**Kick-off: 400 W servo motor for the web shop**

We sell drives and motion parts online to small machine builders. They keep asking for a matching motor: a flange-mounted AC servo motor with encoder and two cables, ready to plug in. Plan for 50,000 a year and a works cost near 60 dollars.

**Rating.** 400 W at 3,000 r/min, so 1.27 N m continuous; 3.8 N m peak; 6,000 r/min at most. Our drive gives three-phase 220 V, 2.8 A continuous and 8.5 A peak. It reads a 5 V incremental encoder of 2,500 lines with index and commutation signals. Cogging should stay below 2 % of rated torque.

**Machine interface.** 60 mm square flange, pilot 50 h7 and 3 mm high, four 5.5 mm holes on a 70 mm circle. Shaft 14 h6, ending 30 mm from the mounting face, for a 5 mm DIN 6885 key, with an M5 thread in its end. Buyers hang belts on it: allow 245 N radial at the middle of the shaft end and 70 N axial, for 10,000 hours at rated speed.

**Room and mass.** At most 135 mm behind the mounting face, and 1.6 kg. A guard often stands close behind, so the cables may not need room there.

**Surroundings.** Continuous duty in 40 °C air, bolted to a 250 × 250 × 6 mm aluminium plate. IP65 for body, shaft exit and cable entries; the connectors stay dry.

**Cables.** At least 400 mm each, ending in the 4-way and 15-way plugs of 4.14 mm pitch that fit our extension leads.

**Shipping and returns.** People lift motors by the cables, so each entry must stand a 50 N pull. Our repair bench must be able to replace a damaged cable without soldering and without resetting the encoder.

**Design reasoning**

**What 1.27 N m asks of a 60 mm frame**

The flange fixes the width, so torque has to come from length and current. With a 30 mm stator bore and a 52 mm stack, rated torque needs a shear stress in the air gap of 1.27 / (2π × 0.015² × 0.052) = 17 kPa, and the peak needs three times that. Permanent magnets can do this without a fan. An induction rotor would add its own losses inside a small closed body.

The belt load sits 15 mm in front of the mounting face. With bearing centres 12.6 and 92 mm behind that face, the front bearing carries 245 × 107 / 79.4 = 330 N and the rear one 85 N.

**Short coils and a smooth rotor**

A distributed winding has coils that cross each other at both ends, which costs length and copper that makes no torque. I put one coil on each of twelve teeth instead. The coil ends then stand only 4.7 mm out of the stack.

Eight poles go with twelve slots. Ten would cog less, but at 6,000 r/min they raise the frequency in the 0.5 mm sheets from 400 to 500 Hz. Eight poles cog 24 times a turn, every 15 degrees, so the sixteen magnets lie in two rows 7.5 degrees apart. Cost decides how: the rear 52 rotor sheets are the same stamping turned over on two jig pins, so the step needs no second die. I expect about 1.9 % of rated torque.

Each coil has 45 turns of 0.56 mm wire, four coils to a phase, for an estimated 0.49 N m/A and 1.59 ohm. Rated torque takes 1.27 / 0.49 = 2.6 A, and 2.7 A with the 0.06 N m drag of iron, bearings and seal; the drive gives 2.8 A. At 6,000 r/min the motor makes 0.49 × 628 / √3 = 178 V between lines, and about a tenth more with cold magnets, so 220 V still drives it unloaded. At 8.5 A the straight line gives 4.2 N m; saturation will take some of that, and I estimate 3.8.

The magnets are NdFeB, bonded to flats on the core and bound with 0.15 mm of aramid. At top speed each 4.3 g magnet pulls outward with about 22 N. The gap over the band is 0.45 mm.

**Getting the heat out**

Copper loss at the rated point is 3 × 2.6² × 1.59 = 32 W cold and about a third more when hot, at 10.6 A/mm². That is high for a closed motor, so the heat path shapes the body. The stator is shrunk into an aluminium housing, and epoxy is poured under vacuum round coil ends, pins and ring board. The resin carries heat to the wall and also keeps live metal from facing the frame across air. Varnish would be cheaper but leaves the coil ends in air.

The encoder sets the stack's length. A 42 mm stack with 56 turns of 0.5 mm wire would carry the torque too, but on a bright mounting plate it would make some 77 W of heat and bring the encoder to 113 °C, 8 K past its limit. At 52 mm the hot copper makes 44 W, and iron, bearings and seal about 20 W. The encoder's rise over the 40 °C air then falls from 73 to 73 × 64 / 77 = 61 K, which leaves 4 K, or about 1 K at 2.7 A. The extra 10 mm cost 0.17 kg, and they raise the cogging from 1.5 to 1.9 %, since it grows with the stack.

A die-cast housing is the obvious alternative. Over 82 mm, even 1 degree of draft takes 1.4 mm a side, which must be bored out of a wall only 2.5 mm thick in the middle of each flat. An extrusion in 6063 has no draft, conducts better and needs a cheap die. It is sawn, bored, tapped and electrocoated. Its corner channels let the buyer's M5 heads and driver past.

The short ends have ribs, pockets and bosses, so front flange, rear shield and encoder cover are A380 die castings, turned where they fit. At 50,000 a year the dies pay for themselves against milling.

**Bearings, shaft and preload**

A 6202 sits in the flange and a 6001 in the shield. The rear one is clamped by a tapped steel retainer, so the encoder end stays put. The front one slides, and a wave washer pushes it with 140 N/mm × 0.8 mm = 112 N. That is more than the 70 N axial load, so an outward pull never unloads the balls.

The rear bearing is the harder case, with 112 + 70 = 182 N axial. Its equivalent load is 0.56 × 85 + 1.6 × 182 = 339 N, and with a catalogue rating of 5,100 N, (5,100 / 339)³ million turns at 3,000 r/min is about 19,000 hours.

The shaft is C45, turned and ground. Its highest bending stress under the belt load, in the 14.5 mm relief beside the front bearing, is 6,380 N mm / 299 mm³ = 21 MPa. Tripled for the relief's sharp corners, that is about a quarter of C45's endurance limit of some 250 MPa.

**An encoder that ignores our tolerances**

A loose disc and read head would cost less, but their gap would depend on our shaft, bearing and shield, and the disc would lie open during assembly. I buy a closed hollow-shaft unit with its own bearings. A spring plate stops it turning, and one M3 screw holds its hollow shaft on the stub. The hollow shaft can be turned to any angle to match the magnets.

**Water and cables**

Three O-rings of 1 mm cord seal the body joints, squeezed to 0.75 mm. A lip seal runs on a 14.9 mm ground track, low enough for the front bearing to pass over it untouched.

Sealed connectors on the body would add two costly parts, so plain cables enter through two moulded PBT caps on top. They leave toward the shaft, rising at 35 and 43 degrees, and need nothing behind the motor. In each cap a clamp plate squeezes a grommet round the jacket. A crimped ferrule behind the 3 mm front wall takes the pull: 50 N on the 11.8 mm² ring between 7.4 and 6.3 mm is 4 MPa.

Inside, both cables end in keyed, latching plugs. The phase socket is pressed into the housing and its leads are potted. Earth has a ring lug and the longest core, so it breaks last. The lug needs bare metal, and the housing's coat must still be masked there; the model doesn't have that yet.

**Assembly and the repair bench**

The stator is wound, its board soldered, and the whole set into the housing at 170 °C, then potted. The rotor is built on the shaft. The drive end stands in a collet while a slide lowers the housing clear of the magnets. The shield's bearing is pressed on by its inner ring, so no force passes through the balls. Flange, encoder, cover and caps follow.

A power cable comes off with its cap, the earth screw and one latch. For the encoder cable the cover also comes off, with four screws; its plug passes the 13 × 6.4 mm slot, and the encoder stays as set.

**Check against the brief**

- Interface: met. Flange, pilot, holes, shaft, keyway and end thread are as given.
- Rated torque and current: not shown yet. 2.7 A is less than 4 % under the drive's 2.8 A, on an estimated torque constant that must be measured before release. Peak torque: to be tested, since it rests on the saturation estimate.
- Speed: rated speed met by voltage, as the motor makes 89 V there and the drive gives 220 V. At 6,000 r/min the motor makes 178 V without load; the torque left there is to be tested.
- Encoder signals: met by the bought unit.
- Cogging: to be tested; 1.9 % expected, close under the 2 % allowed.
- Shaft loads and life: met by calculation, about 19,000 hours at the rear bearing against 10,000. Grease life when hot is to be tested.
- Length: met. The body is 128 mm, and the cover's screw heads reach 128.9 mm.
- No cable room behind: met once the shipping tie is cut. Tied up, the encoder cable's loop and plug stand out behind the motor.
- Mass: to be weighed. I calculate about 1.57 kg with both cables, but the 30 g to spare rest on estimated weights of bought parts.
- Continuous duty at 40 °C: to be tested on a bright plate and a dark one. On a bright plate I estimate 113 °C in the winding and 101 °C round the encoder, which is rated for 105 °C; 2.7 A instead of 2.6 A adds about 3 K. A dark plate takes off some 13 K. The NBR seals also run near their limit of some 100 °C, and must change to FKM wherever they get hotter. No temperature sensor is brought out, so the drive must guard against overload. The brief allows no derating, so before release a heat run on both plates must show that the encoder and the seals stay within their limits.
- IP65: to be tested. The plugs are not sealed, as the brief allows.
- Cable length: met. The jackets are about 450 and 600 mm. They end in 4-way and 15-way plugs of 4.14 mm pitch, still to be tried on our extension leads.
- Cable pull: to be tested, chiefly the ferrule's crimp.
- Cable replacement: met.
- Cost: not costed; it must be worked out against the 60 dollars before release. The extrusion, the castings, the single rotor die and the plain cable entries serve it; the closed encoder and the 52 mm stack work against it.

design.py (build123d, millimetres) builds the pieces and their assembly, and ends with product, the parts list, where each made piece names the folder of its shop programs. Its other words: bodies: what moves as one, the first standing still; joins: how the copies of a body hold; joints: a tree, each at 0 in the pose drawn; cables: drawn only; order: each copy with the way it comes from, and how far; show: about six seconds of the product at work; stands: false if it is held, hung or bolted down; mounted: what a wall, door or bench holds; carries: the load of its use; yearly: how many are made in a year; spec: the ratings, loads, sizes and flows of such a product; drives: what moves each axis; tools: tool points with their payload; tolerances: datums, sizes and fits that matter, by piece. Part 1 of 3:

FILE: design.py
"""AC servo motor: 60 mm flange, 400 W, 220 V, 8 poles, 12 slots, 2,500-line encoder, two pigtails.

Round pieces are built about z, which runs from the shaft's end to the encoder; +y is their top.
Caps are built standing on z = 0, with +y toward the encoder.
"""
from collections import namedtuple
from functools import cache
from math import cos, radians, sin, sqrt, tan

from build123d import *


# ---- Stations along the axis, from the mounting face
FRAME = 60
HALF = FRAME / 2
FLANGE_T, HOUSING_L, SHIELD_T, COVER_L = 7.5, 82, 3, 35.5
SHIELD_Z = FLANGE_T + HOUSING_L
COVER_Z = SHIELD_Z + SHIELD_T
BODY_L = COVER_Z + COVER_L

# ---- Outline that housing, shield and cover share
CHANNEL, CHANNEL_R, LOBE_R = 19.75, 5.5, 1.5  # corner channels clear the mounting screws
SIDE_GROOVE_Y, SIDE_GROOVE_W, SIDE_GROOVE_FLOOR, SIDE_GROOVE_DEPTH = 12.25, 5.5, 1.2, 2.2
SCREW_CIRCLE_R = 31.5
BODY_SCREW_ANGLE = 57.5
COVER_SCREW_ANGLE = 90 - BODY_SCREW_ANGLE
M3_CLEAR, M25_CLEAR, M2_CLEAR = 3.4, 2.9, 2.4
BODY_THREAD_DEPTH, TAP_RUN_OUT = 10, 2
STOCK = 0.4  # on the castings' machined faces
DRAFT_OUT, DRAFT_IN, CAST_R, ROOT_R = 1.5, 3, 0.8, 0.5
LEAD_IN = 0.4
SPIGOT_PLAY = 0.03
CORD, CORD_GROOVE_W, CORD_GROOVE_DEPTH = 1, 1.5, 0.75  # O-rings, squeezed 25 % in a groove that they fill to 70 %

# ---- Bearings (bore, outside, width, inner ring's outside) and shaft seal
FRONT_BEARING, REAR_BEARING = (15, 35, 11, 21.4), (12, 28, 8, 17.1)
RING_GAP, BALLS, RACE_DEPTH, RACE_PLAY = 0.25, 8, 0.7, 0.02
SEAL_D, SEAL_W, SEAL_Z, SEAL_FIT, SEAL_CHAMFER = 21, 3, 2.6, 0.2, 0.3  # its seat is one chamfer deeper than the seal, as DIN 3760 asks
# The wave washer gives 140 N/mm, and 112 N at 950 MPa as fitted; the shim is picked in steps of 0.1, which holds that within 8 N
WAVE_FREE_H, WAVE_H, WAVE_T, SHIM_T, WAVE_ID, WAVE_OD = 1.8, 1, 0.5, 0.2, 27, 34.6
WASHER_SEAT = SEAL_Z + SEAL_W + SEAL_CHAMFER
FRONT_BEARING_Z, REAR_BEARING_Z = WASHER_SEAT + WAVE_H + SHIM_T, 88

FLANGE_CORNER_R = 4
MOUNT_CIRCLE_R, MOUNT_HOLE_D = 35, 5.5
PILOT_D, PILOT_H, UNDERCUT_W, UNDERCUT_DEPTH = 50, 3, 0.9, 0.2
RECESS_D, RECESS_FLOOR, SHAFT_HOLE_D = 26, 1.8, 16.4
ARC_POCKET_R, ARC_POCKET_DEPTH, ARC_RIB_W = (15.8, 20.4), 1.5, 3.4
NOTCH_R, NOTCH_DEPTH = 3.8, 4
FRONT_SPIGOT_D, SPIGOT_L, SPIGOT_WALL = 54, 4, 2.3
FRONT_BOSS_D, FRONT_BOSS_END, FRONT_POCKET_FLOOR = 40.6, 17, 2
RIB_W, FRONT_RIBS, FRONT_RIB_TOP = 2, 8, 9

# ---- Stator
SLOTS, POLES = 12, 8
TOOTH_ANGLE = 180 / SLOTS
STATOR_D, STATOR_BORE, SHRINK_FIT = 55, 30, 0.1  # the hot housing takes 0.05 of the fit, the tolerances 0.025
SHEET, SHEETS, STACK_Z = 0.5, 104, 23  # a shorter stack runs the encoder too hot on a bright plate
STACK_L = SHEET * SHEETS
TOOTH_W, SHOE_BACK, YOKE_FACE, SLOT_MOUTH, SLOT_R = 4.2, 16, 24.2, 1.6, 0.5
PEG_D, PEG_L, PEG_CIRCLE_R, PEG_PLAY = 1.3, 2, 25.8, 0.3
LINER_T, LINER_OVERHANG, WEDGE_T = 0.2, 0.15, 0.25  # the liner's lips reach past the shoes' tips, and the wedge laps both
INSULATOR_D, INSULATOR_T, INSULATOR_H, INSULATOR_NOSE, CHEEK_H = 53.2, 1.2, 5.2, 15.1, 2.2
GATE_FLAT = INSULATOR_D / 2 - 0.6  # the gate's stub, 0.5 high at most, stays inside the rim's circle and clear of the housing's bore
# 1.59 ohm a phase, and 0.49 N m/A with hot magnets; the wire is 0.606 over its enamel at most
TURNS, WIRE_D, COIL_GAP = 45, 0.56, 0.65  # the gap to the slot's middle is half of the winding needle's lane
PIN_D, PIN_L, PIN_DEPTH, PIN_FIT, PIN_U, PIN_V = 1, 6, 2.2, 0.1, 25.2, 2.3  # only the knurl's crests are PIN_FIT over the hole
WRAP_ROOM, WRAP_NOTCH_W = 1.3, 8  # under the board, for the wire's turns round the pins
PIN_FLOOR = INSULATOR_H - WRAP_ROOM
BOARD_T = 1.6
RING_BOARD_D, RING_BOARD_BORE, PIN_HOLE_D = 53.6, 31, 1.3
RING_BOARD_Z = STACK_Z + STACK_L + INSULATOR_H
LEAD_PADS, LEAD_HOLE_D = [(-4.8, 18), (0, 18.5), (4.8, 18)], 1.3  # U, V, W
KEY_HOLE_AT, KEY_HOLE_D = (0, -18.3), 2  # takes the pin of the mandrel that sets the stator in, with its pads under the housing's slot
POTTING_FRONT, POTTING_BACK = [(18.2, -4.4), (21.5, -6)], 9.5  # from the stack's faces; the front clears the bearing and its boss

# ---- Housing's top, under the power cap
WIRE_SLOT_W, WIRE_SLOT_L, WIRE_SLOT_Z = 12, 4.4, 81.3
SOCKET_H, SOCKET_FOOT, SOCKET_COLLAR_W, SOCKET_FIT = 3.2, 3, 13.2, 0.04
EARTH_X, EARTH_Z, EARTH_TURN, LUG_T = 10.3, 79.6, 235, 0.6

# ---- Rotor
CORE_FLAT, CORE_NIB_R, CORE_BORE, CORE_FIT = 11.5, 12.9, 16, 0.03
MAGNET_W, MAGNET_T, MAGNET_CROWN_R, MAGNET_PLAY, BAND_T = 8.6, 2.9, 10, 0.1, 0.15
MAGNET_L = STACK_L / 2
SKEW = 360 / (2 * SLOTS) / 2  # the two rows of magnets stand half a cogging period apart, which leaves 1.9 % of the rated torque
JIG_HOLE_D, JIG_HOLE_R, JIG_HOLE_ANGLE = 1.5, 10.2, 180 / POLES - SKEW / 2  # sheets that are turned over on the jig's pins stand at the skew
BALANCE_RING_D, BALANCE_RING_T = 28.4, 2.5

# ---- Shaft: 14 h6 x 30, keyway 5 N9 for a DIN 6885 key 5 x 5
SHAFT_D, SHAFT_OUT, SHAFT_CHAMFER = 14, 30, 0.9
KEY_W, KEY_DEPTH, KEY_L, KEY_TURN = 5, 3, 25, -30
KEY_BAND = [-0.03, 0]  # N9, on the keyway's width and its round end
END_THREAD_D, END_THREAD_DEPTH, END_SINK_D = 5, 10, 6.6
HUB_SHOULDER, HUB_SHOULDER_CHAMFER = -PILOT_H - 1, 0.25  # a pulley that is pushed home stays clear of the pilot
TRACK_D, TRACK_RAMP = 14.9, 0.5  # the seal's track lies low in 15 h11, so that the bearing passes over it without touching
COLLAR_D, NECK_D, STUB_D, STUB_Z, SHAFT_END = 19, 14.4, 8, 97.5, 109
JOURNAL_FIT, STUB_PLAY = 0.005, 0.01  # the middle of k5; the encoder runs true on the stub
RELIEF_W, RELIEF_DEPTH, STUB_THREAD_DEPTH, STUB_SINK_D = 1, 0.25, 8, 4

# ---- Rear shield, from its seat on the housing
SHIELD_BACK, COVER_SPIGOT_D = 9, 54
REAR_HUB_D, REAR_HOLE_D = 34, 22
REAR_HUB_FACE = REAR_BEARING_Z - SHIELD_Z
REAR_SHOULDER = REAR_HUB_FACE + REAR_BEARING[2]
RETAINER_D, RETAINER_BORE, RETAINER_T, RETAINER_SCREW_R, RETAINER_ANGLE = 44, 23, 2.5, 18, 30
RETAINER_NIP = 0.2  # the bearing stands proud of its seat by more than the 0.12 that its width may lack
SPOT_FACE_D, SPOT_FACE_DEPTH = 5, 1
SMALL_BOSS_D = 5.6

# ---- Encoder cover
COVER_DRAFT, COVER_DRAFT_IN, COVER_END_T, COVER_EDGE_R, COVER_SEAT_L = 0.8, 1.7, 2.5, 0.8, 6.5
HEAD_POCKET_R, HEAD_POCKET_DEPTH, HEAD_RECESS_DEPTH = 3.2, 4, 2.2
PLUG_WAY, PLUG_WAY_Y = (13, 6.4), 1  # the wired encoder plug passes through it

# ---- Encoder: a bought unit with bearings of its own, a blind hollow shaft of 8 H7 and a spring plate; from the shield's back
ENCODER_Z = SHIELD_Z + SHIELD_BACK
ENCODER_D, ENCODER_FACE, ENCODER_BACK = 35, 4, 22
LEAF_T, LEAF_Z, LEAF_BORE, LEAF_LEG_X, LEAF_RIVET_D = 0.3, 2.7, 22, 19.8, 4  # the legs swing clear of the retainer screws' heads
WING_R, WING_W, WING_SCREW_R, WING_SWING = 26, 14, 23.2, 8
WING_WASHER = (2.7, 5, 0.5)
HUB_D, HUB_GAP, HUB_Z, HUB_TOP, HUB_FLATS, HUB_SCREW_SEAT, HUB_SINK_D = 12, 0.3, 1.5, 25, 10, 20.5, 6.2
WIRE_R, WIRE_Z, WIRE_BEND_R = 21, 14, 5.5  # the signal wires lie round the encoder
CLIP, CLIP_MOUTH, CLIP_ANGLE, SOCKET_ANGLE = (4.8, 6.6, 3), 2, -75, -135

# ---- The two keyed, latching plugs inside
Link = namedtuple("Link", "width thick depth grip pitch")
PHASE_LINK, SIGNAL_LINK = Link(9, 3, 5, 2.8, 3), Link(9, 3.6, 4.5, 3, 1)
LINK_WALL, LINK_KEY, LATCH_W, LATCH_T, BARB_H, BARB_L = 0.7, 0.7, 3, 0.6, 0.4, 1

# ---- Cable caps: a domed shell, and a clamp plate on its sloping front
Cap = namedtuple("Cap", "z width length wall apex apex_y dome_r slope seam_z plate_t cable_s screw_x screw_s hold_x hold_y hold_d sink_d seat foot_r thread")
POWER_CAP = Cap(z=71.5, width=34.5, length=30, wall=2, apex=16.2, apex_y=-2.5, dome_r=42, slope=55, seam_z=2, plate_t=3,
                cable_s=9, screw_x=9.2, screw_s=8.6, hold_x=13.3, hold_y=-0.5, hold_d=M25_CLEAR, sink_d=5.4, seat=5, foot_r=2.6, thread=3.7)
ENCODER_CAP = Cap(z=110, width=21.5, length=21, wall=1.8, apex=14.6, apex_y=-3.5, dome_r=23, slope=48, seam_z=2, plate_t=3,
                  cable_s=8.2, screw_x=7, screw_s=7.4, hold_x=7.3, hold_y=3, hold_d=M2_CLEAR, sink_d=4.7, seat=3.8, foot_r=2.1, thread=2.8)
CAP_CORNER_R, CAP_EDGE_R, CAP_DRAFT = 2, 1, 1.5
CAP_FRONT_T, CAP_BOSS_WALL, CAP_RIB_W = 3, 1.2, 4.2
CLAMP_PILOT_D, CLAMP_PILOT_L, CLAMP_SINK_D, PLATE_LAND = 2.1, 5.6, 5, 0.6
GASKET_T, GASKET_ROOM, GASKET_LIP = 1, 0.8, 0.8
GASKET_WINDOW, BARREL_WINDOW = ((-7, 5), (13.4, 12.1)), (10.5, 3.2)  # in the power gasket, for socket and earth lug
GROMMET_D, GROMMET_SEAT_D, GROMMET_SQUEEZE = 8.6, 9.4, 0.25
CABLE_D, CABLE_HOLE_D, CORE_D, FINE_WIRE_D = 6, 6.3, 1.5, 0.8
FERRULE_D, FERRULE_L = 7.4, 2  # crimped on each jacket behind the cap's wall, where it takes a pull

# ---- Labels, left blank
LABEL_T = 0.1
WARNING_SIDE, WARNING_Z, WARNING_Y = 17, 45.3, -2.5
RATING_SIZE, RATING_Z, RATING_Y = (21.5, 29), 111, 0.5

POWER_PATH = [(1.5, 46.5, 87.5), (-0.5, 37.5, 104.5), (-2.5, 35, 118), (-4.5, 38, 133), (-5.5, 47, 146.5), (-6, 63, 157.5), (-5, 81.5, 161),
              (-2.5, 101.5, 157.5), (0, 118, 145.5), (1.5, 125, 127), (1, 121.5, 107.5), (-3, 108, 91), (-8.5, 89, 82.5), (-11, 71, 84.5),
              (-6.5, 50, 101), (-4.5, 42, 117.5), (-4.5, 45, 133), (-2, 56, 144), (2.5, 75.5, 148), (9.5, 97.5, 144.5), (22.5, 111, 136.5),
              (36.5, 116.5, 127)]
ENCODER_PATH = [(1.5, 87.5, 80), (6, 62.5, 92.5), (5.5, 43.5, 106), (4, 36, 119.5), (2.5, 36, 136), (1, 41.5, 150.5), (0, 55, 162.5),
                (-2, 78, 170.5), (-5.5, 110.5, 169), (-8, 139, 156.5), (-10, 153.5, 135), (-14, 152.5, 112), (-16.5, 137.5, 95),
                (-12, 106.5, 89.2), (-8, 77.5, 91), (1, 50, 106), (2, 42, 119), (4, 42.5, 136), (10, 52, 147.5), (17.5, 69, 153.5),
                (23.5, 90, 148.5), (27.5, 106, 133.5), (29.5, 116, 111), (29, 125, 82.5)]
# sleeves: mouth, direction, side; rows of (length along, offset to the side, outside, inside)
POWER_SLEEVE = (44.5, 118.5, 120.5), (11, 1, -8), (-1, 0, -1.4)
POWER_SLEEVE_ROWS = [(0, 0, 7.2, 6), (13, 0.5, 7.6, 6.4), (14.5, 1.2, 5, 4.2), (20.5, 2.6, 5, 4.2), (27, 3.6, 6.4, 5.4)]
ENCODER_SLEEVE = (30, 129.5, 64), (1.5, 3, -18.5), (1, 0, 0)
ENCODER_SLEEVE_ROWS = [(0, 0, 7.2, 6), (18, 0, 7.2, 6), (20, 0, 6, 5), (25.5, -0.3, 7, 6), (31, 0, 6.8, 5.8), (35.5, 0.8, 5.4, 4.6)]
# plugs of 4.14 pitch (Mini-Universal Mate-N-Lok): wire face, mating direction, latch side
PLUG_PITCH, PLUG_RIM, PLUG_BODY_L, PLUG_L, PLUG_CAVITY_D = 4.14, 0.76, 14.5, 23.7, 2.8
POWER_PLUG = (68.3, 117, 90.8), (4.5, 1.5, -22.5), (0.37, 0.93, 0.15)
ENCODER_PLUG = (21, 150.5, 28), (-0.46, 0.73, -0.5), (-0.84, -0.51, 0.02)  # latch side
TIE_AT, TIE_TILT, TIE_ROOM, TIE_W, TIE_T, TIE_HEAD = (-0.3, 38.8, 118.5), (0, -8, 12), 13, 2.5, 0.9, (3.2, 4, 3.4)


def slope(angle):
    return tan(radians(angle))


def polar(r, angle):
    return r * cos(radians(angle)), r * sin(radians(angle))


def half_section(points):
    """A closed profile of (radius, z), to be revolved about z."""
    with BuildSketch(Plane.XZ) as sketch:
        Polygon(*points, align=None)
    return sketch.sketch


def bore_section(points, rounded=()):
    """The room between a profile and the axis. rounded: the numbers of the points that get a casting's radius."""
    with BuildSketch(Plane.XZ) as sketch:
        Polygon((0, points[0][1]), *points, (0, points[-1][1]), align=None)
        for k in rounded:
            fillet(sketch.vertices().sort_by_distance(points[k])[0], CAST_R)
    return sketch.sketch


def drafted(sketch, amount, angle):
    """A sketch extruded with draft: it narrows as it goes, or widens at a negative angle."""
    solids = []
    for region in sketch.faces():
        plane = Plane(region)
        with BuildPart() as part:
            extrude(region, amount=amount)
            draft([face for face in part.faces() if abs(face.normal_at().dot(plane.z_dir)) < 0.5], plane, angle if amount > 0 else -angle)
        solids.append(part.solid())
    return solids


def edges_at(part, z):
    return part.edges().filter_by(Plane.XY).filter_by_position(Axis.Z, z - 0.01, z + 0.01)


def inside_corners(part):
    """The sharp hollow edges, such as the roots of ribs."""
    solid, normals = part.solid(), {}
    for face in solid.faces():
        for edge in face.edges():
            normals.setdefault(edge, []).append(face.normal_at(edge @ 0.5))
    return [edge for edge, (a, *b) in normals.items() if b and a.get_angle(b[0]) > 20 and solid.is_inside(edge @ 0.5 + (a - b[0]).normalized() * 0.05)]


def ring(inside, outside, height):
    with BuildPart() as part:
        with BuildSketch():
            Circle(outside / 2)
            Circle(inside / 2, mode=Mode.SUBTRACT)
        extrude(amount=height)
    return part.part


def spigot(d, root, tip, groove):
    """Profile of a spigot for a bore of d, from root to tip, with its O-ring groove and lead-in."""
    r, floor, way = (d - SPIGOT_PLAY) / 2, d / 2 - CORD_GROOVE_DEPTH, 1 if tip > root else -1
    near, far = groove - way * CORD_GROOVE_W / 2, groove + way * CORD_GROOVE_W / 2
    return [(r, root), (r, near), (floor, near), (floor, far), (r, far), (r, tip - way * LEAD_IN), (r - LEAD_IN, tip)]


def body_outline(z=0, grooved=False):
    with BuildSketch(Plane.XY.offset(z)) as sketch:
        Rectangle(FRAME, 2 * CHANNEL)
        Rectangle(2 * CHANNEL, FRAME)
        fillet([v for v in sketch.vertices() if max(abs(v.X), abs(v.Y)) < HALF - 1], CHANNEL_R)
        fillet([v for v in sketch.vertices() if abs(abs(v.X) + abs(v.Y) - HALF - CHANNEL) < 0.01], LOBE_R)
        if grooved:
            for side in (1, -1):
                for y in (SIDE_GROOVE_Y, -SIDE_GROOVE_Y):
                    top, floor = side * HALF, side * (HALF - SIDE_GROOVE_DEPTH)
                    corners = [(top, y + SIDE_GROOVE_W / 2), (floor, y + SIDE_GROOVE_FLOOR / 2), (floor, y - SIDE_GROOVE_FLOOR / 2), (top, y - SIDE_GROOVE_W / 2)]
                    Polygon(*corners[::side], align=None, mode=Mode.SUBTRACT)
            fillet([v for v in sketch.vertices() if abs(abs(v.X) - HALF + SIDE_GROOVE_DEPTH) < 0.01], 0.8)
    return sketch.sketch


def drilled(plane, places, d, depth, sink=0):
    """Holes that go down from a plane, with a chamfered mouth of diameter sink."""
    mouth = [(sink / 2, 0), (d / 2, (d - sink) / 2)] if sink else [(d / 2, 0)]
    tool = Solid.revolve(bore_section([*mouth, (d / 2, -depth)]).face(), 360, Axis.Z)
    return [tool.moved(plane.location * Pos(x, y)) for x, y in places]


def facing_front(z):
    """A plane across the axis that looks toward the shaft's end; its x is the piece's -x."""
    return Plane((0, 0, z), x_dir=(-1, 0, 0), z_dir=(0, 0, -1))


def seen_from_front(places):
    return [(-x, y) for x, y in places]


MOUNT_HOLES = [polar(MOUNT_CIRCLE_R, 45 + 90 * k) for k in range(4)]
BODY_SCREWS = [polar(SCREW_CIRCLE_R, BODY_SCREW_ANGLE + 90 * k) for k in range(4)]
COVER_SCREWS = [polar(SCREW_CIRCLE_R, COVER_SCREW_ANGLE + 90 * k) for k in range(4)]
RETAINER_SCREWS = [polar(RETAINER_SCREW_R, RETAINER_ANGLE + 120 * k) for k in range(3)]
WING_SCREWS = [(WING_SCREW_R, 0), (-WING_SCREW_R, 0)]

# ======== Front flange
FRONT_GROOVE_Z = FLANGE_T + SPIGOT_L / 2
FLANGE_SPIGOT = spigot(FRONT_SPIGOT_D, FLANGE_T, FLANGE_T + SPIGOT_L, FRONT_GROOVE_Z)
FLANGE_PILOT = [(PILOT_D / 2 - 0.5, -PILOT_H), (PILOT_D / 2, 0.5 - PILOT_H), (PILOT_D / 2, -UNDERCUT_W),
                (PILOT_D / 2 - UNDERCUT_DEPTH, 0.5 - UNDERCUT_W), (PILOT_D / 2 - UNDERCUT_DEPTH, 0)]
FLANGE_RECESS = [(RECESS_D / 2 + 0.3, -PILOT_H), (RECESS_D / 2, 0.3 - PILOT_H), (RECESS_D / 2, RECESS_FLOOR), (SHAFT_HOLE_D / 2, RECESS_FLOOR)]
FLANGE_BORE = [(FRONT_BEARING[1] / 2 + LEAD_IN, FRONT_BOSS_END), (FRONT_BEARING[1] / 2, FRONT_BOSS_END - LEAD_IN), (FRONT_BEARING[1] / 2, WASHER_SEAT),
               (SEAL_D / 2 + SEAL_CHAMFER, WASHER_SEAT), (SEAL_D / 2, WASHER_SEAT - SEAL_CHAMFER), (SEAL_D / 2, SEAL_Z), (SHAFT_HOLE_D / 2, SEAL_Z)]
BEYOND = 45  # a radius outside every piece


def arc_pockets():
    with BuildSketch(Plane.XY.offset(-PILOT_H)) as sketch:
        Circle(ARC_POCKET_R[1])
        Circle(ARC_POCKET_R[0], mode=Mode.SUBTRACT)
        for angle in (45, -45):
            Rectangle(PILOT_D, ARC_RIB_W, rotation=angle, mode=Mode.SUBTRACT)
        fillet(sketch.vertices(), 1.1)
    return sketch.sketch


def screw_notches():
    """Room for the front screws' heads: square toward the mounting hole, flared 45 degrees away from it."""
    x, y = BODY_SCREWS[0]
    with BuildSketch() as notch:
        with BuildLine():
            flank = (x - NOTCH_R * cos(radians(45)), y - NOTCH_R * sin(radians(45)))
            ThreePointArc((x + NOTCH_R, y), (x, y - NOTCH_R), flank)
            Polyline(flank, (flank[0] - (HALF + 2 - flank[1]), HALF + 2), (x + NOTCH_R, HALF + 2), (x + NOTCH_R, y))
        make_face()
    with BuildSketch(Plane.XY.offset(-STOCK)) as sketch:
        with PolarLocations(0, 4):
            add(notch.sketch)
    return sketch.sketch


def radial_ribs(z, span, count, start):
    with BuildSketch(Plane.XY.offset(z)) as sketch:
        with PolarLocations(sum(span) / 2, count, start):
            Rectangle(span[1] - span[0], RIB_W)
    return sketch.sketch


@cache
def cast_front_flange():
    """The die casting, with its stock."""
    back, tip, end = FLANGE_T + STOCK, FLANGE_T + SPIGOT_L + STOCK, FRONT_BOSS_END + STOCK
    pilot, rim, boss = PILOT_D / 2 + STOCK, FRONT_SPIGOT_D / 2 + STOCK, FRONT_BOSS_D / 2
    seat, seal, inside = FRONT_BEARING[1] / 2 - STOCK, SEAL_D / 2 - STOCK, FRONT_SPIGOT_D / 2 - SPIGOT_WALL
    lean, floor = slope(DRAFT_IN), FRONT_POCKET_FLOOR
    pocket = [(boss + (end - floor) * slope(DRAFT_IN - 1), floor), (inside - (tip - floor) * lean, floor)]
    with BuildPart() as part:
        with BuildSketch(Plane.XY.offset(back), mode=Mode.PRIVATE) as plan:
            RectangleRounded(FRAME, FRAME, FLANGE_CORNER_R)
        add(drafted(plan.sketch, -(back + STOCK), DRAFT_OUT))
        revolve(bore_section([(pilot, -PILOT_H), (pilot + 0.15, -STOCK)]), Axis.Z)
        revolve(bore_section([(rim + 0.2, back), (rim, tip), (inside, tip), (boss, end)]), Axis.Z)
        # pocket between bearing boss and spigot, and its ribs
        revolve(half_section([(boss, end), *pocket, (inside, tip), (inside, end)]), Axis.Z, mode=Mode.SUBTRACT)
        fillet(edges_at(part, floor), 1)
        add(drafted(radial_ribs(FRONT_RIB_TOP, (boss - 0.5, inside + 0.5), FRONT_RIBS, 0), floor - FRONT_RIB_TOP - 0.2, -DRAFT_IN))
        # cored seats
        revolve(bore_section([(seat, end), (seat - (end - WASHER_SEAT) * lean, WASHER_SEAT + STOCK), (seal, WASHER_SEAT + STOCK), (seal - 0.2, SEAL_Z + STOCK),
                              (SHAFT_HOLE_D / 2 - STOCK, SEAL_Z + STOCK), (SHAFT_HOLE_D / 2 - STOCK - 0.15, RECESS_FLOOR - STOCK),
                              (RECESS_D / 2 - STOCK - 0.35, RECESS_FLOOR - STOCK), (RECESS_D / 2 - STOCK, -PILOT_H)], rounded=(1, 3, 6)), Axis.Z, mode=Mode.SUBTRACT)
        add(drafted(arc_pockets(), ARC_POCKET_DEPTH, 15), mode=Mode.SUBTRACT)
        fillet(edges_at(part, ARC_POCKET_DEPTH - PILOT_H), 0.6)
        add(drafted(screw_notches(), NOTCH_DEPTH + STOCK, DRAFT_IN + 1), mode=Mode.SUBTRACT)
        fillet(inside_corners(part), ROOT_R)
    return part.part


def make_front_flange():
    tip = FLANGE_T + SPIGOT_L
    with BuildPart() as part:
        add(cast_front_flange())
        revolve(half_section([*FLANGE_PILOT, (BEYOND, 0), (BEYOND, -PILOT_H)]), Axis.Z, mode=Mode.SUBTRACT)
        revolve(half_section([*FLANGE_SPIGOT, (FRONT_BOSS_D / 2 + 2, tip), (FRONT_BOSS_D / 2 + 2, FRONT_BOSS_END), (0, FRONT_BOSS_END), (0, FRONT_BOSS_END + 1),
                              (BEYOND, FRONT_BOSS_END + 1), (BEYOND, FLANGE_T)]), Axis.Z, mode=Mode.SUBTRACT)
        revolve(bore_section(FLANGE_RECESS + FLANGE_BORE[::-1]), Axis.Z, mode=Mode.SUBTRACT)
        add(drilled(facing_front(0), MOUNT_HOLES, MOUNT_HOLE_D, FLANGE_T, MOUNT_HOLE_D + 0.6), mode=Mode.SUBTRACT)
        add(drilled(Plane.XY.offset(FLANGE_T), BODY_SCREWS, M3_CLEAR, FLANGE_T), mode=Mode.SUBTRACT)
    return part.part


# ======== Stator housing
STATOR_SEAT = STACK_Z - FLANGE_T
HOUSING_BORE = [(STATOR_D / 2 + 0.5, HOUSING_L), (STATOR_D / 2, HOUSING_L - 0.8), (STATOR_D / 2, STATOR_SEAT), (FRONT_SPIGOT_D / 2, STATOR_SEAT),
                (FRONT_SPIGOT_D / 2, 0.8), (FRONT_SPIGOT_D / 2 + 0.5, 0)]
HOUSING_TOP = Plane((0, HALF, POWER_CAP.z - FLANGE_T), x_dir=(-1, 0, 0), z_dir=(0, 1, 0))  # the power cap's seat
EARTH_AT = (EARTH_X, EARTH_Z - POWER_CAP.z)
WIRE_SLOT_AT = (0, WIRE_SLOT_Z - POWER_CAP.z)
TOP_WALL_THROUGH = 8


def hold_screws(cap):
    return [(cap.hold_x, cap.hold_y), (-cap.hold_x, cap.hold_y)]


def make_stator_housing():
    with BuildPart() as part:
        extrude(body_outline(grooved=True), amount=HOUSING_L)
        revolve(bore_section(HOUSING_BORE), Axis.Z, mode=Mode.SUBTRACT)
        add(drilled(facing_front(0), seen_from_front(BODY_SCREWS), 3, BODY_THREAD_DEPTH), mode=Mode.SUBTRACT)
        add(drilled(Plane.XY.offset(HOUSING_L), BODY_SCREWS + COVER_SCREWS, 3, BODY_THREAD_DEPTH), mode=Mode.SUBTRACT)
        add(drilled(HOUSING_TOP, hold_screws(POWER_CAP), 2.5, POWER_CAP.thread), mode=Mode.SUBTRACT)  # blind: they lie outside the gasket
        add(drilled(HOUSING_TOP, [EARTH_AT], 3, TOP_WALL_THROUGH), mode=Mode.SUBTRACT)
        with BuildSketch(HOUSING_TOP):
            with Locations(WIRE_SLOT_AT):
                SlotOverall(WIRE_SLOT_W, WIRE_SLOT_L)
        extrude(amount=-TOP_WALL_THROUGH, mode=Mode.SUBTRACT)
    return part.part


# ======== Rear shield
SHIELD_GROOVES = (-SPIGOT_L / 2, SHIELD_T + SPIGOT_L - 1)
SHIELD_INNER_SPIGOT = spigot(STATOR_D, 0, -SPIGOT_L, SHIELD_GROOVES[0])
SHIELD_OUTER_SPIGOT = spigot(COVER_SPIGOT_D, SHIELD_T, SHIELD_BACK, SHIELD_GROOVES[1])
HUB_FACE = REAR_HUB_FACE + RETAINER_NIP
SHIELD_BORE = [(REAR_BEARING[1] / 2 + LEAD_IN, HUB_FACE), (REAR_BEARING[1] / 2, HUB_FACE + LEAD_IN), (REAR_BEARING[1] / 2, REAR_SHOULDER),
               (REAR_HOLE_D / 2, REAR_SHOULDER), (REAR_HOLE_D / 2, SHIELD_BACK - LEAD_IN), (REAR_HOLE_D / 2 + LEAD_IN, SHIELD_BACK)]
SHIELD_POCKET_R = STATOR_D / 2 - SPIGOT_WALL - 0.2
SHIELD_RIB_TOP = 1.5


@cache
def cast_rear_shield():
    """The die casting, with its stock."""
    tip, hub, back, floor = -SPIGOT_L - STOCK, HUB_FACE - STOCK, SHIELD_BACK + STOCK, REAR_SHOULDER
    inner, outer, seat, lean = STATOR_D / 2 + STOCK, COVER_SPIGOT_D / 2 + STOCK, REAR_BEARING[1] / 2 - STOCK, slope(DRAFT_IN + 0.5)
    with BuildPart() as part:
        add(drafted(body_outline(-STOCK), SHIELD_T + 2 * STOCK, DRAFT_OUT))
        revolve(bore_section([(inner, tip), (inner + 0.2, -STOCK), (outer + 0.2, SHIELD_T + STOCK), (outer, back)]), Axis.Z)
        # pocket round the bearing hub, with its ribs and screw bosses
        revolve(half_section([(0, tip), (0, hub), (REAR_HUB_D / 2, hub), (REAR_HUB_D / 2 + (floor - hub) * lean, floor),
                              (SHIELD_POCKET_R - (floor - tip) * lean, floor), (SHIELD_POCKET_R, tip)]), Axis.Z, mode=Mode.SUBTRACT)
        fillet(edges_at(part, floor), 1)
        add(drafted(radial_ribs(SHIELD_RIB_TOP, (REAR_HUB_D / 2 - 0.5, SHIELD_POCKET_R + 0.3), 6, RETAINER_ANGLE), floor - SHIELD_RIB_TOP + 0.2, -DRAFT_IN))
        with Locations(*[(x, y, hub) for x, y in RETAINER_SCREWS]):
            Cone(SMALL_BOSS_D / 2, SMALL_BOSS_D / 2 + (floor - hub) * lean, floor - hub + 0.2, align=(Align.CENTER, Align.CENTER, Align.MIN))
        with BuildSketch(Plane.XY.offset(SHIELD_RIB_TOP), mode=Mode.PRIVATE) as plan:
            with Locations(*WING_SCREWS):
                RectangleRounded(SMALL_BOSS_D, SMALL_BOSS_D, 1.5)
        add(drafted(plan.sketch, floor - SHIELD_RIB_TOP + 0.2, -DRAFT_IN))
        revolve(bore_section([(seat, hub), (seat - (floor - hub) * lean, floor - STOCK), (REAR_HOLE_D / 2 - STOCK, floor - STOCK),
                              (REAR_HOLE_D / 2 - STOCK - 0.3, back)], rounded=(1,)), Axis.Z, mode=Mode.SUBTRACT)
        fillet(inside_corners(part), ROOT_R)
    return part.part


def make_rear_shield():
    with BuildPart() as part:
        add(cast_rear_shield())
        step = RETAINER_D / 2 + 1
        revolve(half_section([*SHIELD_INNER_SPIGOT, (step, -SPIGOT_L), (step, HUB_FACE), (0, HUB_FACE), (0, -SPIGOT_L - 1), (BEYOND, -SPIGOT_L - 1), (BEYOND, 0)]),
                Axis.Z, mode=Mode.SUBTRACT)
        revolve(half_section([*SHIELD_OUTER_SPIGOT, (0, SHIELD_BACK), (0, SHIELD_BACK + 1), (BEYOND, SHIELD_BACK + 1), (BEYOND, SHIELD_T)]), Axis.Z, mode=Mode.SUBTRACT)
        revolve(bore_section(SHIELD_BORE), Axis.Z, mode=Mode.SUBTRACT)
        add(drilled(Plane.XY.offset(SHIELD_T), BODY_SCREWS + COVER_SCREWS, M3_CLEAR, SHIELD_T), mode=Mode.SUBTRACT)
        back, through = Plane.XY.offset(SHIELD_BACK), SHIELD_BACK - REAR_HUB_FACE
        add(drilled(back, WING_SCREWS, 2.5, through), mode=Mode.SUBTRACT)
        # the retainer's screws go in from the encoder's side, so that the shield can come off alone
        add(drilled(back, RETAINER_SCREWS, M25_CLEAR, through), mode=Mode.SUBTRACT)
        add(drilled(back, RETAINER_SCREWS, SPOT_FACE_D, SPOT_FACE_DEPTH), mode=Mode.SUBTRACT)
    return part.part


def make_bearing_retainer():
    with BuildPart() as part:
        with BuildSketch():
            Circle(RETAINER_D / 2)
            Circle(RETAINER_BORE / 2, mode=Mode.SUBTRACT)
            with Locations(*RETAINER_SCREWS):
                Circle(2.5 / 2, mode=Mode.SUBTRACT)
        extrude(amount=RETAINER_T)
    return part.part


# ======== Encoder cover
COVER_BORE = [(COVER_SPIGOT_D / 2 + 0.4, 0), (COVER_SPIGOT_D / 2, 0.7), (COVER_SPIGOT_D / 2, COVER_SEAT_L), (COVER_SPIGOT_D / 2 - 1, COVER_SEAT_L + 1)]


def cover_half_width(z):
    return HALF - (z + STOCK) * slope(COVER_DRAFT)


COVER_TOP = Plane((0, cover_half_width(ENCODER_CAP.z - COVER_Z), ENCODER_CAP.z - COVER_Z), x_dir=(-1, 0, 0), z_dir=(0, 1, slope(COVER_DRAFT)))  # the encoder cap's seat
PLUG_WAY_TOP = Plane(COVER_TOP.from_local_coords((0, PLUG_WAY_Y, 0)), x_dir=(0, 0, 1), z_dir=(0, 1, 0))


def head_pockets(z, angle):
    """Four pockets for screw heads, open to the lobes' sides."""
    x, y = polar(SCREW_CIRCLE_R, angle)
    with BuildSketch() as pocket:
        with Locations((x - HEAD_POCKET_R, y - HEAD_POCKET_R)):
            RectangleRounded(4 * HEAD_POCKET_R, 4 * HEAD_POCKET_R, HEAD_POCKET_R, align=Align.MIN)
    with BuildSketch(Plane.XY.offset(z)) as sketch:
        with PolarLocations(0, 4):
            add(pocket.sketch)
    return sketch.sketch


@cache
def cast_encoder_cover():
    """The die casting, with its stock."""
    # Its back is plain but for the four recesses for screw heads
    mouth, floor = COVER_SPIGOT_D / 2 - STOCK, COVER_L - COVER_END_T
    with BuildPart() as part:
        add(drafted(body_outline(-STOCK), COVER_L + STOCK, COVER_DRAFT))
        fillet(part.faces().sort_by(Axis.Z)[-1].edges(), COVER_EDGE_R)
        revolve(bore_section([(mouth, -STOCK), (mouth - (floor + STOCK) * slope(COVER_DRAFT_IN), floor)]), Axis.Z, mode=Mode.SUBTRACT)
        fillet(edges_at(part, floor), 2)
        add(drafted(head_pockets(HEAD_POCKET_DEPTH, BODY_SCREW_ANGLE), -HEAD_POCKET_DEPTH - STOCK, -DRAFT_IN), mode=Mode.SUBTRACT)
        add(drafted(head_pockets(COVER_L - HEAD_RECESS_DEPTH, COVER_SCREW_ANGLE), HEAD_RECESS_DEPTH, -2 * DRAFT_IN), mode=Mode.SUBTRACT)
    return part.part


def make_encoder_cover():
    with BuildPart() as part:
        add(cast_encoder_cover())
        revolve(bore_section([(BEYOND, -1), (BEYOND, 0), *COVER_BORE]), Axis.Z, mode=Mode.SUBTRACT)
        add(drilled(Plane.XY.offset(COVER_L), COVER_SCREWS, M3_CLEAR, COVER_L), mode=Mode.SUBTRACT)
        add(drilled(COVER_TOP, hold_screws(ENCODER_CAP), 2, ENCODER_CAP.thread), mode=Mode.SUBTRACT)  # blind: they lie outside the gasket
        with BuildSketch(PLUG_WAY_TOP.offset(1)):
            SlotOverall(*PLUG_WAY)
        extrude(amount=-TOP_WALL_THROUGH, mode=Mode.SUBTRACT)
    return part.part


# ======== Shaft, with z = 0 in the mounting face
FRONT_SHOULDER = FRONT_BEARING_Z + FRONT_BEARING[2]
CORE_SHOULDER, CORE_SEAT_END = STACK_Z - BALANCE_RING_T, STACK_Z + STACK_L + BALANCE_RING_T + 1
# steps of (diameter, from, to, chamfer on the end away from the collar), outward from the collar
FRONT_JOURNAL, REAR_JOURNAL = FRONT_BEARING[0] + JOURNAL_FIT, REAR_BEARING[0] + JOURNAL_FIT
SHAFT_FRONT = [(FRONT_JOURNAL, FRONT_SHOULDER, HUB_SHOULDER, HUB_SHOULDER_CHAMFER), (SHAFT_D, HUB_SHOULDER, -SHAFT_OUT, SHAFT_CHAMFER)]
SHAFT_REAR = [(CORE_BORE + CORE_FIT, CORE_SHOULDER, CORE_SEAT_END, LEAD_IN), (NECK_D, CORE_SEAT_END, REAR_BEARING_Z, 0.2),
              (REAR_JOURNAL, REAR_BEARING_Z, STUB_Z, LEAD_IN), (STUB_D - STUB_PLAY, STUB_Z, SHAFT_END, LEAD_IN)]
SEAL_TRACK = [(TRACK_D / 2, HUB_SHOULDER), (TRACK_D / 2, WASHER_SEAT), (FRONT_JOURNAL / 2, WASHER_SEAT + TRACK_RAMP)]
RELIEFS = [(SHAFT_D, HUB_SHOULDER - RELIEF_W), (FRONT_BEARING[0], FRONT_SHOULDER - RELIEF_W),  # the wheel's run-outs: diameter, lower z
           (CORE_BORE, CORE_SHOULDER), (REAR_BEARING[0], REAR_BEARING_Z), (STUB_D, STUB_Z)]


def stepped(steps):
    points = []
    for d, start, end, bevel in steps:
        way = 1 if end > start else -1
        points += [(d / 2, start), (d / 2, end - way * bevel), (d / 2 - bevel, end)]
    return points


def make_shaft():
    with BuildPart() as part:
        revolve(bore_section([*stepped(SHAFT_FRONT)[::-1], (COLLAR_D / 2, FRONT_SHOULDER), (COLLAR_D / 2, CORE_SHOULDER), *stepped(SHAFT_REAR)]), Axis.Z)
        revolve(half_section([*SEAL_TRACK, (COLLAR_D / 2, WASHER_SEAT + TRACK_RAMP), (COLLAR_D / 2, HUB_SHOULDER)]), Axis.Z, mode=Mode.SUBTRACT)
        for d, z in RELIEFS:
            revolve(half_section([(d / 2 - RELIEF_DEPTH, z), (d / 2 + 1, z), (d / 2 + 1, z + RELIEF_W), (d / 2 - RELIEF_DEPTH, z + RELIEF_W)]), Axis.Z, mode=Mode.SUBTRACT)
        with BuildSketch(Plane((0, SHAFT_D / 2 - KEY_DEPTH, -SHAFT_OUT), x_dir=(0, 0, 1), z_dir=(0, 1, 0))):
            SlotOverall(2 * KEY_L, KEY_W)
        extrude(amount=KEY_DEPTH + 1, mode=Mode.SUBTRACT)
        add(drilled(facing_front(-SHAFT_OUT), [(0, 0)], END_THREAD_D, END_THREAD_DEPTH, END_SINK_D), mode=Mode.SUBTRACT)
        add(drilled(Plane.XY.offset(SHAFT_END), [(0, 0)], 3, STUB_THREAD_DEPTH, STUB_SINK_D), mode=Mode.SUBTRACT)
    return part.part


# ======== Stator
def on_tooth(u, v, angle=-TOOTH_ANGLE):
    """A point u along a tooth and v across it."""
    c, s = polar(1, angle)
    return u * c - v * s, u * s + v * c


def slot_middle(u):
    """How far the middle of the slot lies from a tooth's middle."""
    return u * slope(TOOTH_ANGLE)


def both_halves(half):
    return half + [(x, -y) for x, y in half[::-1] if abs(y) > 1e-6]


SHOE_TIP = slot_middle(SHOE_BACK) - SLOT_MOUTH / 2 / cos(radians(TOOTH_ANGLE))
SLOT_WALL = [on_tooth(SHOE_BACK, TOOTH_W / 2), on_tooth(YOKE_FACE, TOOTH_W / 2), (YOKE_FACE / cos(radians(TOOTH_ANGLE)), 0)]
SLOT = both_halves([(STATOR_BORE / 2 - 1, -SLOT_MOUTH / 2), on_tooth(SHOE_BACK, SHOE_TIP), *SLOT_WALL])
TOOTH_TURNS = [TOOTH_ANGLE * (1 + 2 * k) for k in range(SLOTS)]
PEG_HOLES = [polar(PEG_CIRCLE_R, turn) for turn in TOOTH_TURNS]  # one behind every tooth, so that all carry the flux alike
PEGS = PEG_HOLES[1::3]
PINS = [on_tooth(PIN_U, v, turn) for turn in TOOTH_TURNS for v in (-PIN_V, PIN_V)]  # start and end of each coil


def slots():
    with BuildSketch() as one:
        Polygon(*SLOT, align=None)
        fillet([v for v in one.vertices() if any((Vector(v) - Vector(p)).length < 0.01 for p in both_halves(SLOT_WALL))], SLOT_R)
    with BuildSketch() as sketch:
        with PolarLocations(0, SLOTS):
            add(one.sketch)
    return sketch.sketch


def make_stator_lamination():
    with BuildPart() as part:
        with BuildSketch():
            Circle((STATOR_D + SHRINK_FIT) / 2)
            Circle(STATOR_BORE / 2, mode=Mode.SUBTRACT)
            add(slots(), mode=Mode.SUBTRACT)
            with Locations(*PEG_HOLES):
                Circle((PEG_D + PEG_PLAY) / 2, mode=Mode.SUBTRACT)
        extrude(amount=SHEET)
    return part.part


LINER_L, LINER_LIP = STACK_L + 2 * INSULATOR_T, SHOE_TIP + LINER_OVERHANG
WEDGE_U = SHOE_BACK + LINER_T
COIL_INSIDE, COIL_FACES = TOOTH_W / 2 + LINER_T, (WEDGE_U + WEDGE_T, YOKE_FACE - LINER_T)


def on_slot_middle(u):
    return u / cos(radians(TOOTH_ANGLE)), 0


def liner_section():
    with BuildSketch() as sketch:
        with BuildLine():
            FilletPolyline(*both_halves([on_tooth(SHOE_BACK + LINER_T / 2, LINER_LIP), on_tooth(SHOE_BACK + LINER_T / 2, (TOOTH_W + LINER_T) / 2),
                                         on_tooth(YOKE_FACE - LINER_T / 2, (TOOTH_W + LINER_T) / 2), on_slot_middle(YOKE_FACE - LINER_T / 2)]),
                           radius=SLOT_R - LINER_T / 2)
            offset(amount=LINER_T / 2, side=Side.BOTH, kind=Kind.INTERSECTION)
        make_face()
        for side in (1, -1):  # square ends
            x, y = on_tooth(SHOE_BACK, LINER_LIP)
            with Locations(Location((x, side * y), -side * TOOTH_ANGLE)):
                Rectangle(1, 0.3, align=(Align.CENTER, Align.MIN if side > 0 else Align.MAX), mode=Mode.SUBTRACT)
    return sketch.sketch


def wedge_section():
    edge = TOOTH_W / 2 + SLOT_R
    with BuildSketch() as sketch:
        Polygon(*both_halves([on_slot_middle(WEDGE_U), on_tooth(WEDGE_U, edge), on_tooth(WEDGE_U + WEDGE_T, edge), on_slot_middle(WEDGE_U + WEDGE_T)]), align=None)
    return sketch.sketch


def make_slot_liner():
    with BuildPart() as part:
        extrude(liner_section(), amount=LINER_L)
    return part.part


def make_slot_wedge():
    """It is pushed in between the coils and the liner's lips, and shuts the slot's mouth."""
    with BuildPart() as part:
        extrude(wedge_section(), amount=LINER_L)
    return part.part


def between_teeth(apothem):
    """A twelve-sided outline with a flat across each tooth."""
    with BuildSketch() as sketch:
        RegularPolygon(apothem, SLOTS, major_radius=False)
    return sketch.sketch


@cache
def insulator_envelope():
    """The end insulator with a full round rim, which takes in the gate's stub."""
    wall = INSULATOR_H - INSULATOR_T
    with BuildPart() as part:
        with BuildSketch():
            Circle(INSULATOR_D / 2)
            add(between_teeth(INSULATOR_NOSE), mode=Mode.SUBTRACT)
            add(slots(), mode=Mode.SUBTRACT)
        extrude(amount=INSULATOR_T)
        # outer wall, which carries the pins and the board
        with BuildSketch(Plane.XY.offset(INSULATOR_T), mode=Mode.PRIVATE) as plan:
            Circle(INSULATOR_D / 2)
        add(drafted(plan.sketch, wall, 1))
        with BuildSketch(Plane.XY.offset(INSULATOR_T), mode=Mode.PRIVATE) as plan:
            add(between_teeth(YOKE_FACE))
        add(drafted(plan.sketch, wall, -1), mode=Mode.SUBTRACT)
        # a cheek on each tooth keeps the wire out of the bore
        with BuildSketch(Plane.XY.offset(INSULATOR_T), mode=Mode.PRIVATE) as plan:
            with PolarLocations((INSULATOR_NOSE + SHOE_BACK) / 2, SLOTS, TOOTH_ANGLE):
                Rectangle(SHOE_BACK - INSULATOR_NOSE, 2 * SHOE_TIP - 0.8)
        add(drafted(plan.sketch, CHEEK_H, 1))
        with Locations(*PEGS):
            Cone(PEG_D / 2 - 0.05, PEG_D / 2, PEG_L, align=(Align.CENTER, Align.CENTER, Align.MAX))
        with Locations((0, 0, PIN_FLOOR)), PolarLocations(PIN_U, SLOTS, TOOTH_ANGLE):
            Box(4, WRAP_NOTCH_W, WRAP_ROOM, align=(Align.CENTER, Align.CENTER, Align.MIN), mode=Mode.SUBTRACT)
        add(drilled(Plane.XY.offset(PIN_FLOOR), PINS, PIN_D - PIN_FIT, PIN_DEPTH), mode=Mode.SUBTRACT)
    return part.part


def make_end_insulator():
    with BuildPart() as part:
        add(insulator_envelope())
        split(bisect_by=Plane((GATE_FLAT, 0, 0), z_dir=(1, 0, slope(0.5))), keep=Keep.BOTTOM)  # drafted flat for the gate
    return part.part


@cache
def make_coil():
    """It is wound round a tooth that lies along x; z = 0 is the stack's front face."""
    inside, faces = COIL_INSIDE, COIL_FACES
    with BuildPart() as part:
        for u in faces:
            build = slot_middle(u) - COIL_GAP - inside
            with BuildSketch(Plane((u, 0, STACK_L / 2), x_dir=(0, 1, 0), z_dir=(1, 0, 0))):
                RectangleRounded(2 * (inside + build), LINER_L + 2 * build, build)
        loft(ruled=True)
        with Locations((sum(faces) / 2, 0, STACK_L / 2)):
            Box(YOKE_FACE, 2 * inside, LINER_L, mode=Mode.SUBTRACT)
        chamfer([e for e in part.edges().filter_by(Axis.Z) if abs(abs(e.center().Y) - inside) < 0.01 and e.center().X > faces[0] + 1], LINER_T)
        # start and end of the wire, each laid twice round its pin
        with Locations(*[(PIN_U, v, STACK_L + PIN_FLOOR) for v in (-PIN_V, PIN_V)]):
            add(ring(PIN_D + 0.04, PIN_D + 2 * WIRE_D, 2 * WIRE_D))
        with BuildSketch(Plane.YZ.offset(faces[1] - 0.3)):
            with Locations(*[(v, STACK_L + PIN_FLOOR + WIRE_D) for v in (-PIN_V, PIN_V)]):
                Circle(WIRE_D / 2)
        extrude(amount=PIN_U - PIN_D / 2 - faces[1] + 0.1)
    return part.part


def slot_resin():
    """What liner, wedge and coils leave free in one slot: its mouth and the needle's lane."""
    side = [on_tooth(u, v) for u, v in [(COIL_FACES[0], TOOTH_W / 2), (YOKE_FACE, TOOTH_W / 2), *[(u, slot_middle(u) - COIL_GAP) for u in (YOKE_FACE, COIL_FACES[0])]]]
    with BuildSketch() as sketch:
        add(slots().faces().sort_by(Axis.X)[-1])
        with Locations(Rot(0, 0, 180)):
            Circle(STATOR_BORE / 2, mode=Mode.SUBTRACT)
        add([liner_section(), wedge_section()], mode=Mode.SUBTRACT)
        Polygon(*side, align=None, mode=Mode.SUBTRACT)
        Polygon(*[(x, -y) for x, y in side[::-1]], align=None, mode=Mode.SUBTRACT)
    return sketch.faces().sort_by(SortBy.AREA)[-2:]


PIN_Z, LEAD_Z = RING_BOARD_Z - WRAP_ROOM - PIN_DEPTH, RING_BOARD_Z + BOARD_T + CORE_D / 2
# The socket's three leads run from its foot over the board to their pads
SOCKET_LEADS = [(Vector((CORE_D + 0.1) * k, HALF - SOCKET_FOOT, LEAD_Z), Vector(*pad, LEAD_Z)) for k, pad in zip((-1, 0, 1), LEAD_PADS)]
STACK_ENDS = [Location((0, 0, STACK_Z), (0, 180, 0)), Location((0, 0, STACK_Z + STACK_L))]
SOCKET_SEAT = Pos(0, 0, FLANGE_T) * HOUSING_TOP.location * Pos(*WIRE_SLOT_AT)

def make_potting():
    """Poured under vacuum into the housing, round a mandrel. It encloses coils, pins, board and leads, and takes their heat to the wall; z = 0 is the mounting face."""
    bore, front, back = STATOR_BORE / 2, [(r, STACK_Z + z) for r, z in POTTING_FRONT], STACK_Z + STACK_L
    with BuildPart() as part:
        for section in ([(bore, STACK_Z), (bore, front[0][1]), *front, (FRONT_SPIGOT_D / 2, front[-1][1]), (FRONT_SPIGOT_D / 2, STACK_Z)],
                        [(bore, back), (STATOR_D / 2, back), (STATOR_D / 2, back + POTTING_BACK), (bore, back + POTTING_BACK)]):
            revolve(half_section(section).rotate(Axis.Z, TOOTH_ANGLE), Axis.Z)
        extrude(slots().moved(Pos(0, 0, STACK_Z - INSULATOR_T)), amount=LINER_L, mode=Mode.SUBTRACT)
        add([insulator_envelope().moved(end) for end in STACK_ENDS], mode=Mode.SUBTRACT)  # the resin that runs round the gates' stubs is left out
        add([make_coil().moved(Location((0, 0, STACK_Z), turn)) for turn in TOOTH_TURNS], mode=Mode.SUBTRACT)
        with BuildSketch(Plane.XY.offset(STACK_Z - INSULATOR_T)):
            with PolarLocations(0, SLOTS):
                add(slot_resin())
        extrude(amount=LINER_L)
        add([make_ring_board().moved(Pos(0, 0, RING_BOARD_Z)), make_phase_socket().moved(SOCKET_SEAT)], mode=Mode.SUBTRACT)
        with Locations(*[(x, y, PIN_Z) for x, y in PINS]):
            Cylinder(PIN_HOLE_D / 2, PIN_L, align=(Align.CENTER, Align.CENTER, Align.MIN), mode=Mode.SUBTRACT)
        for foot, pad in SOCKET_LEADS:
            with Locations(Plane((foot + pad) / 2, x_dir=(0, 0, 1), z_dir=pad - foot)):
                Box(CORE_D, CORE_D + 0.3, (pad - foot).length + CORE_D, mode=Mode.SUBTRACT)
    return part.part


def make_terminal_pin():
    with BuildPart() as part:
        Cylinder(PIN_D / 2, PIN_L, align=(Align.CENTER, Align.CENTER, Align.MIN))
        chamfer(part.edges().filter_by(GeomType.CIRCLE), 0.15)
    return part.part


def make_ring_board():
    with BuildPart() as part:
        with BuildSketch():
            Circle(RING_BOARD_D / 2)
            Circle(RING_BOARD_BORE / 2, mode=Mode.SUBTRACT)
            with Locations(*PINS):
                Circle(PIN_HOLE_D / 2, mode=Mode.SUBTRACT)
            with Locations(*LEAD_PADS):
                Circle(LEAD_HOLE_D / 2, mode=Mode.SUBTRACT)
            with Locations(KEY_HOLE_AT):
                Circle(KEY_HOLE_D / 2, mode=Mode.SUBTRACT)
        extrude(amount=BOARD_T)
    return part.part


# ======== Rotor
JIG_HOLES = [polar(JIG_HOLE_R, JIG_HOLE_ANGLE + turn) for turn in (0, 180)]


def make_rotor_lamination():
    with BuildPart() as part:
        with BuildSketch():
            Circle(CORE_NIB_R)
            with PolarLocations(CORE_FLAT, POLES):  # the nibs between the flats space the magnets
                Rectangle(MAGNET_T, MAGNET_W + MAGNET_PLAY, align=(Align.MIN, Align.CENTER), mode=Mode.SUBTRACT)
            Circle(CORE_BORE / 2, mode=Mode.SUBTRACT)
            with Locations(*JIG_HOLES):
                Circle(JIG_HOLE_D / 2, mode=Mode.SUBTRACT)
        extrude(amount=SHEET)
    return part.part


def make_balance_ring():
    # It shuts the magnets in. The balancing holes differ from rotor to rotor, and are left out
    return ring(CORE_BORE, BALANCE_RING_D, BALANCE_RING_T)


CROWN_TOP = CORE_FLAT + MAGNET_T
CROWN_EDGE = CROWN_TOP - MAGNET_CROWN_R + sqrt(MAGNET_CROWN_R**2 - (MAGNET_W / 2) ** 2)


def make_magnet():
    with BuildPart() as part:
        with BuildSketch():
            with BuildLine():
                ThreePointArc((CROWN_EDGE, -MAGNET_W / 2), (CROWN_TOP, 0), (CROWN_EDGE, MAGNET_W / 2))
                Polyline((CROWN_EDGE, MAGNET_W / 2), (CORE_FLAT, MAGNET_W / 2), (CORE_FLAT, -MAGNET_W / 2), (CROWN_EDGE, -MAGNET_W / 2))
            make_face()
        extrude(amount=MAGNET_L)
    return part.part


def over_magnets(thick):
    """The line that a band takes over the eight crowns."""
    with BuildSketch() as sketch:
        with BuildLine():
            grow = 1 + thick / MAGNET_CROWN_R
            u, v = CROWN_TOP - MAGNET_CROWN_R + (CROWN_EDGE - CROWN_TOP + MAGNET_CROWN_R) * grow, MAGNET_W / 2 * grow
            for turn in range(0, 360, 360 // POLES):
                ThreePointArc(on_tooth(u, -v, turn), on_tooth(CROWN_TOP + thick, 0, turn), on_tooth(u, v, turn))
                Line(on_tooth(u, v, turn), on_tooth(u, -v, turn + 360 / POLES))
        make_face()
    return sketch.sketch


def make_magnet_band():
    with BuildPart() as part:
        extrude(over_magnets(BAND_T), amount=MAGNET_L)
        extrude(over_magnets(0), amount=MAGNET_L, mode=Mode.SUBTRACT)
    return part.part


# ======== The plugs inside. A socket's mouth is z = 0 and its barb lies on -y; the contacts are left out
def plug_nose(link):
    """The plug's nose and the socket's room for it; one cut corner keys them."""
    with BuildPart() as part:
        Box(link.width, link.thick, link.depth, align=(Align.CENTER, Align.CENTER, Align.MAX))
        chamfer(part.edges().filter_by(Axis.Z).sort_by_distance((link.width, link.thick, 0))[0], LINK_KEY)
    return part.part


def socket_barb(link):
    wall = -link.thick / 2 - LINK_WALL
    with BuildPart() as part:
        with BuildSketch(Plane.YZ):
            Polygon((wall + 0.1, 0), (wall, 0), (wall - BARB_H, -BARB_L), (wall + 0.1, -BARB_L), align=None)
        extrude(amount=LATCH_W / 2, both=True)
    return part.part


def make_link_plug(link):
    face, wall = -link.thick / 2, -link.thick / 2 - LINK_WALL
    arm, root = wall - BARB_H, link.grip - LATCH_T
    with BuildPart() as part:
        add(plug_nose(link))
        Box(link.width, link.thick, link.grip, align=(Align.CENTER, Align.CENTER, Align.MIN))
        with BuildSketch(Plane.YZ):  # latch
            Polygon((face, link.grip), (arm - LATCH_T, link.grip), (arm - LATCH_T, -2 * BARB_L), (arm, -2 * BARB_L), (wall, -BARB_L), (arm, -BARB_L), (arm, root), (face, root), align=None)
        extrude(amount=LATCH_W / 2, both=True)
    return part.part


def make_phase_socket():
    """Its foot is pressed into the housing's slot, and its collar stands on z = 0."""
    with BuildPart() as part:
        with BuildSketch():
            SlotOverall(WIRE_SLOT_W + SOCKET_FIT, WIRE_SLOT_L + SOCKET_FIT)
        extrude(amount=-SOCKET_FOOT)
        chamfer(part.faces().sort_by(Axis.Z)[0].edges(), 0.3)
        with BuildSketch():
            SlotOverall(SOCKET_COLLAR_W, PHASE_LINK.thick + 2 * LINK_WALL)
        extrude(amount=SOCKET_H)
        with Locations((0, 0, SOCKET_H)):
            add(socket_barb(PHASE_LINK))
            add(plug_nose(PHASE_LINK), mode=Mode.SUBTRACT)
    return part.part


# ======== Encoder
def round_encoder(angle):
    """A place on the wires' way round the encoder: z runs along them toward the socket, and x toward the axis."""
    c, s = polar(1, angle)
    return Plane((WIRE_R * c, WIRE_R * s, WIRE_Z), x_dir=(-c, -s, 0), z_dir=(s, -c, 0)).location


SIGNAL_SOCKET = round_encoder(SOCKET_ANGLE) * Rot(0, 0, 90) * Rot(180, 0, 0)
HUB_FLOOR = SHAFT_END - ENCODER_Z
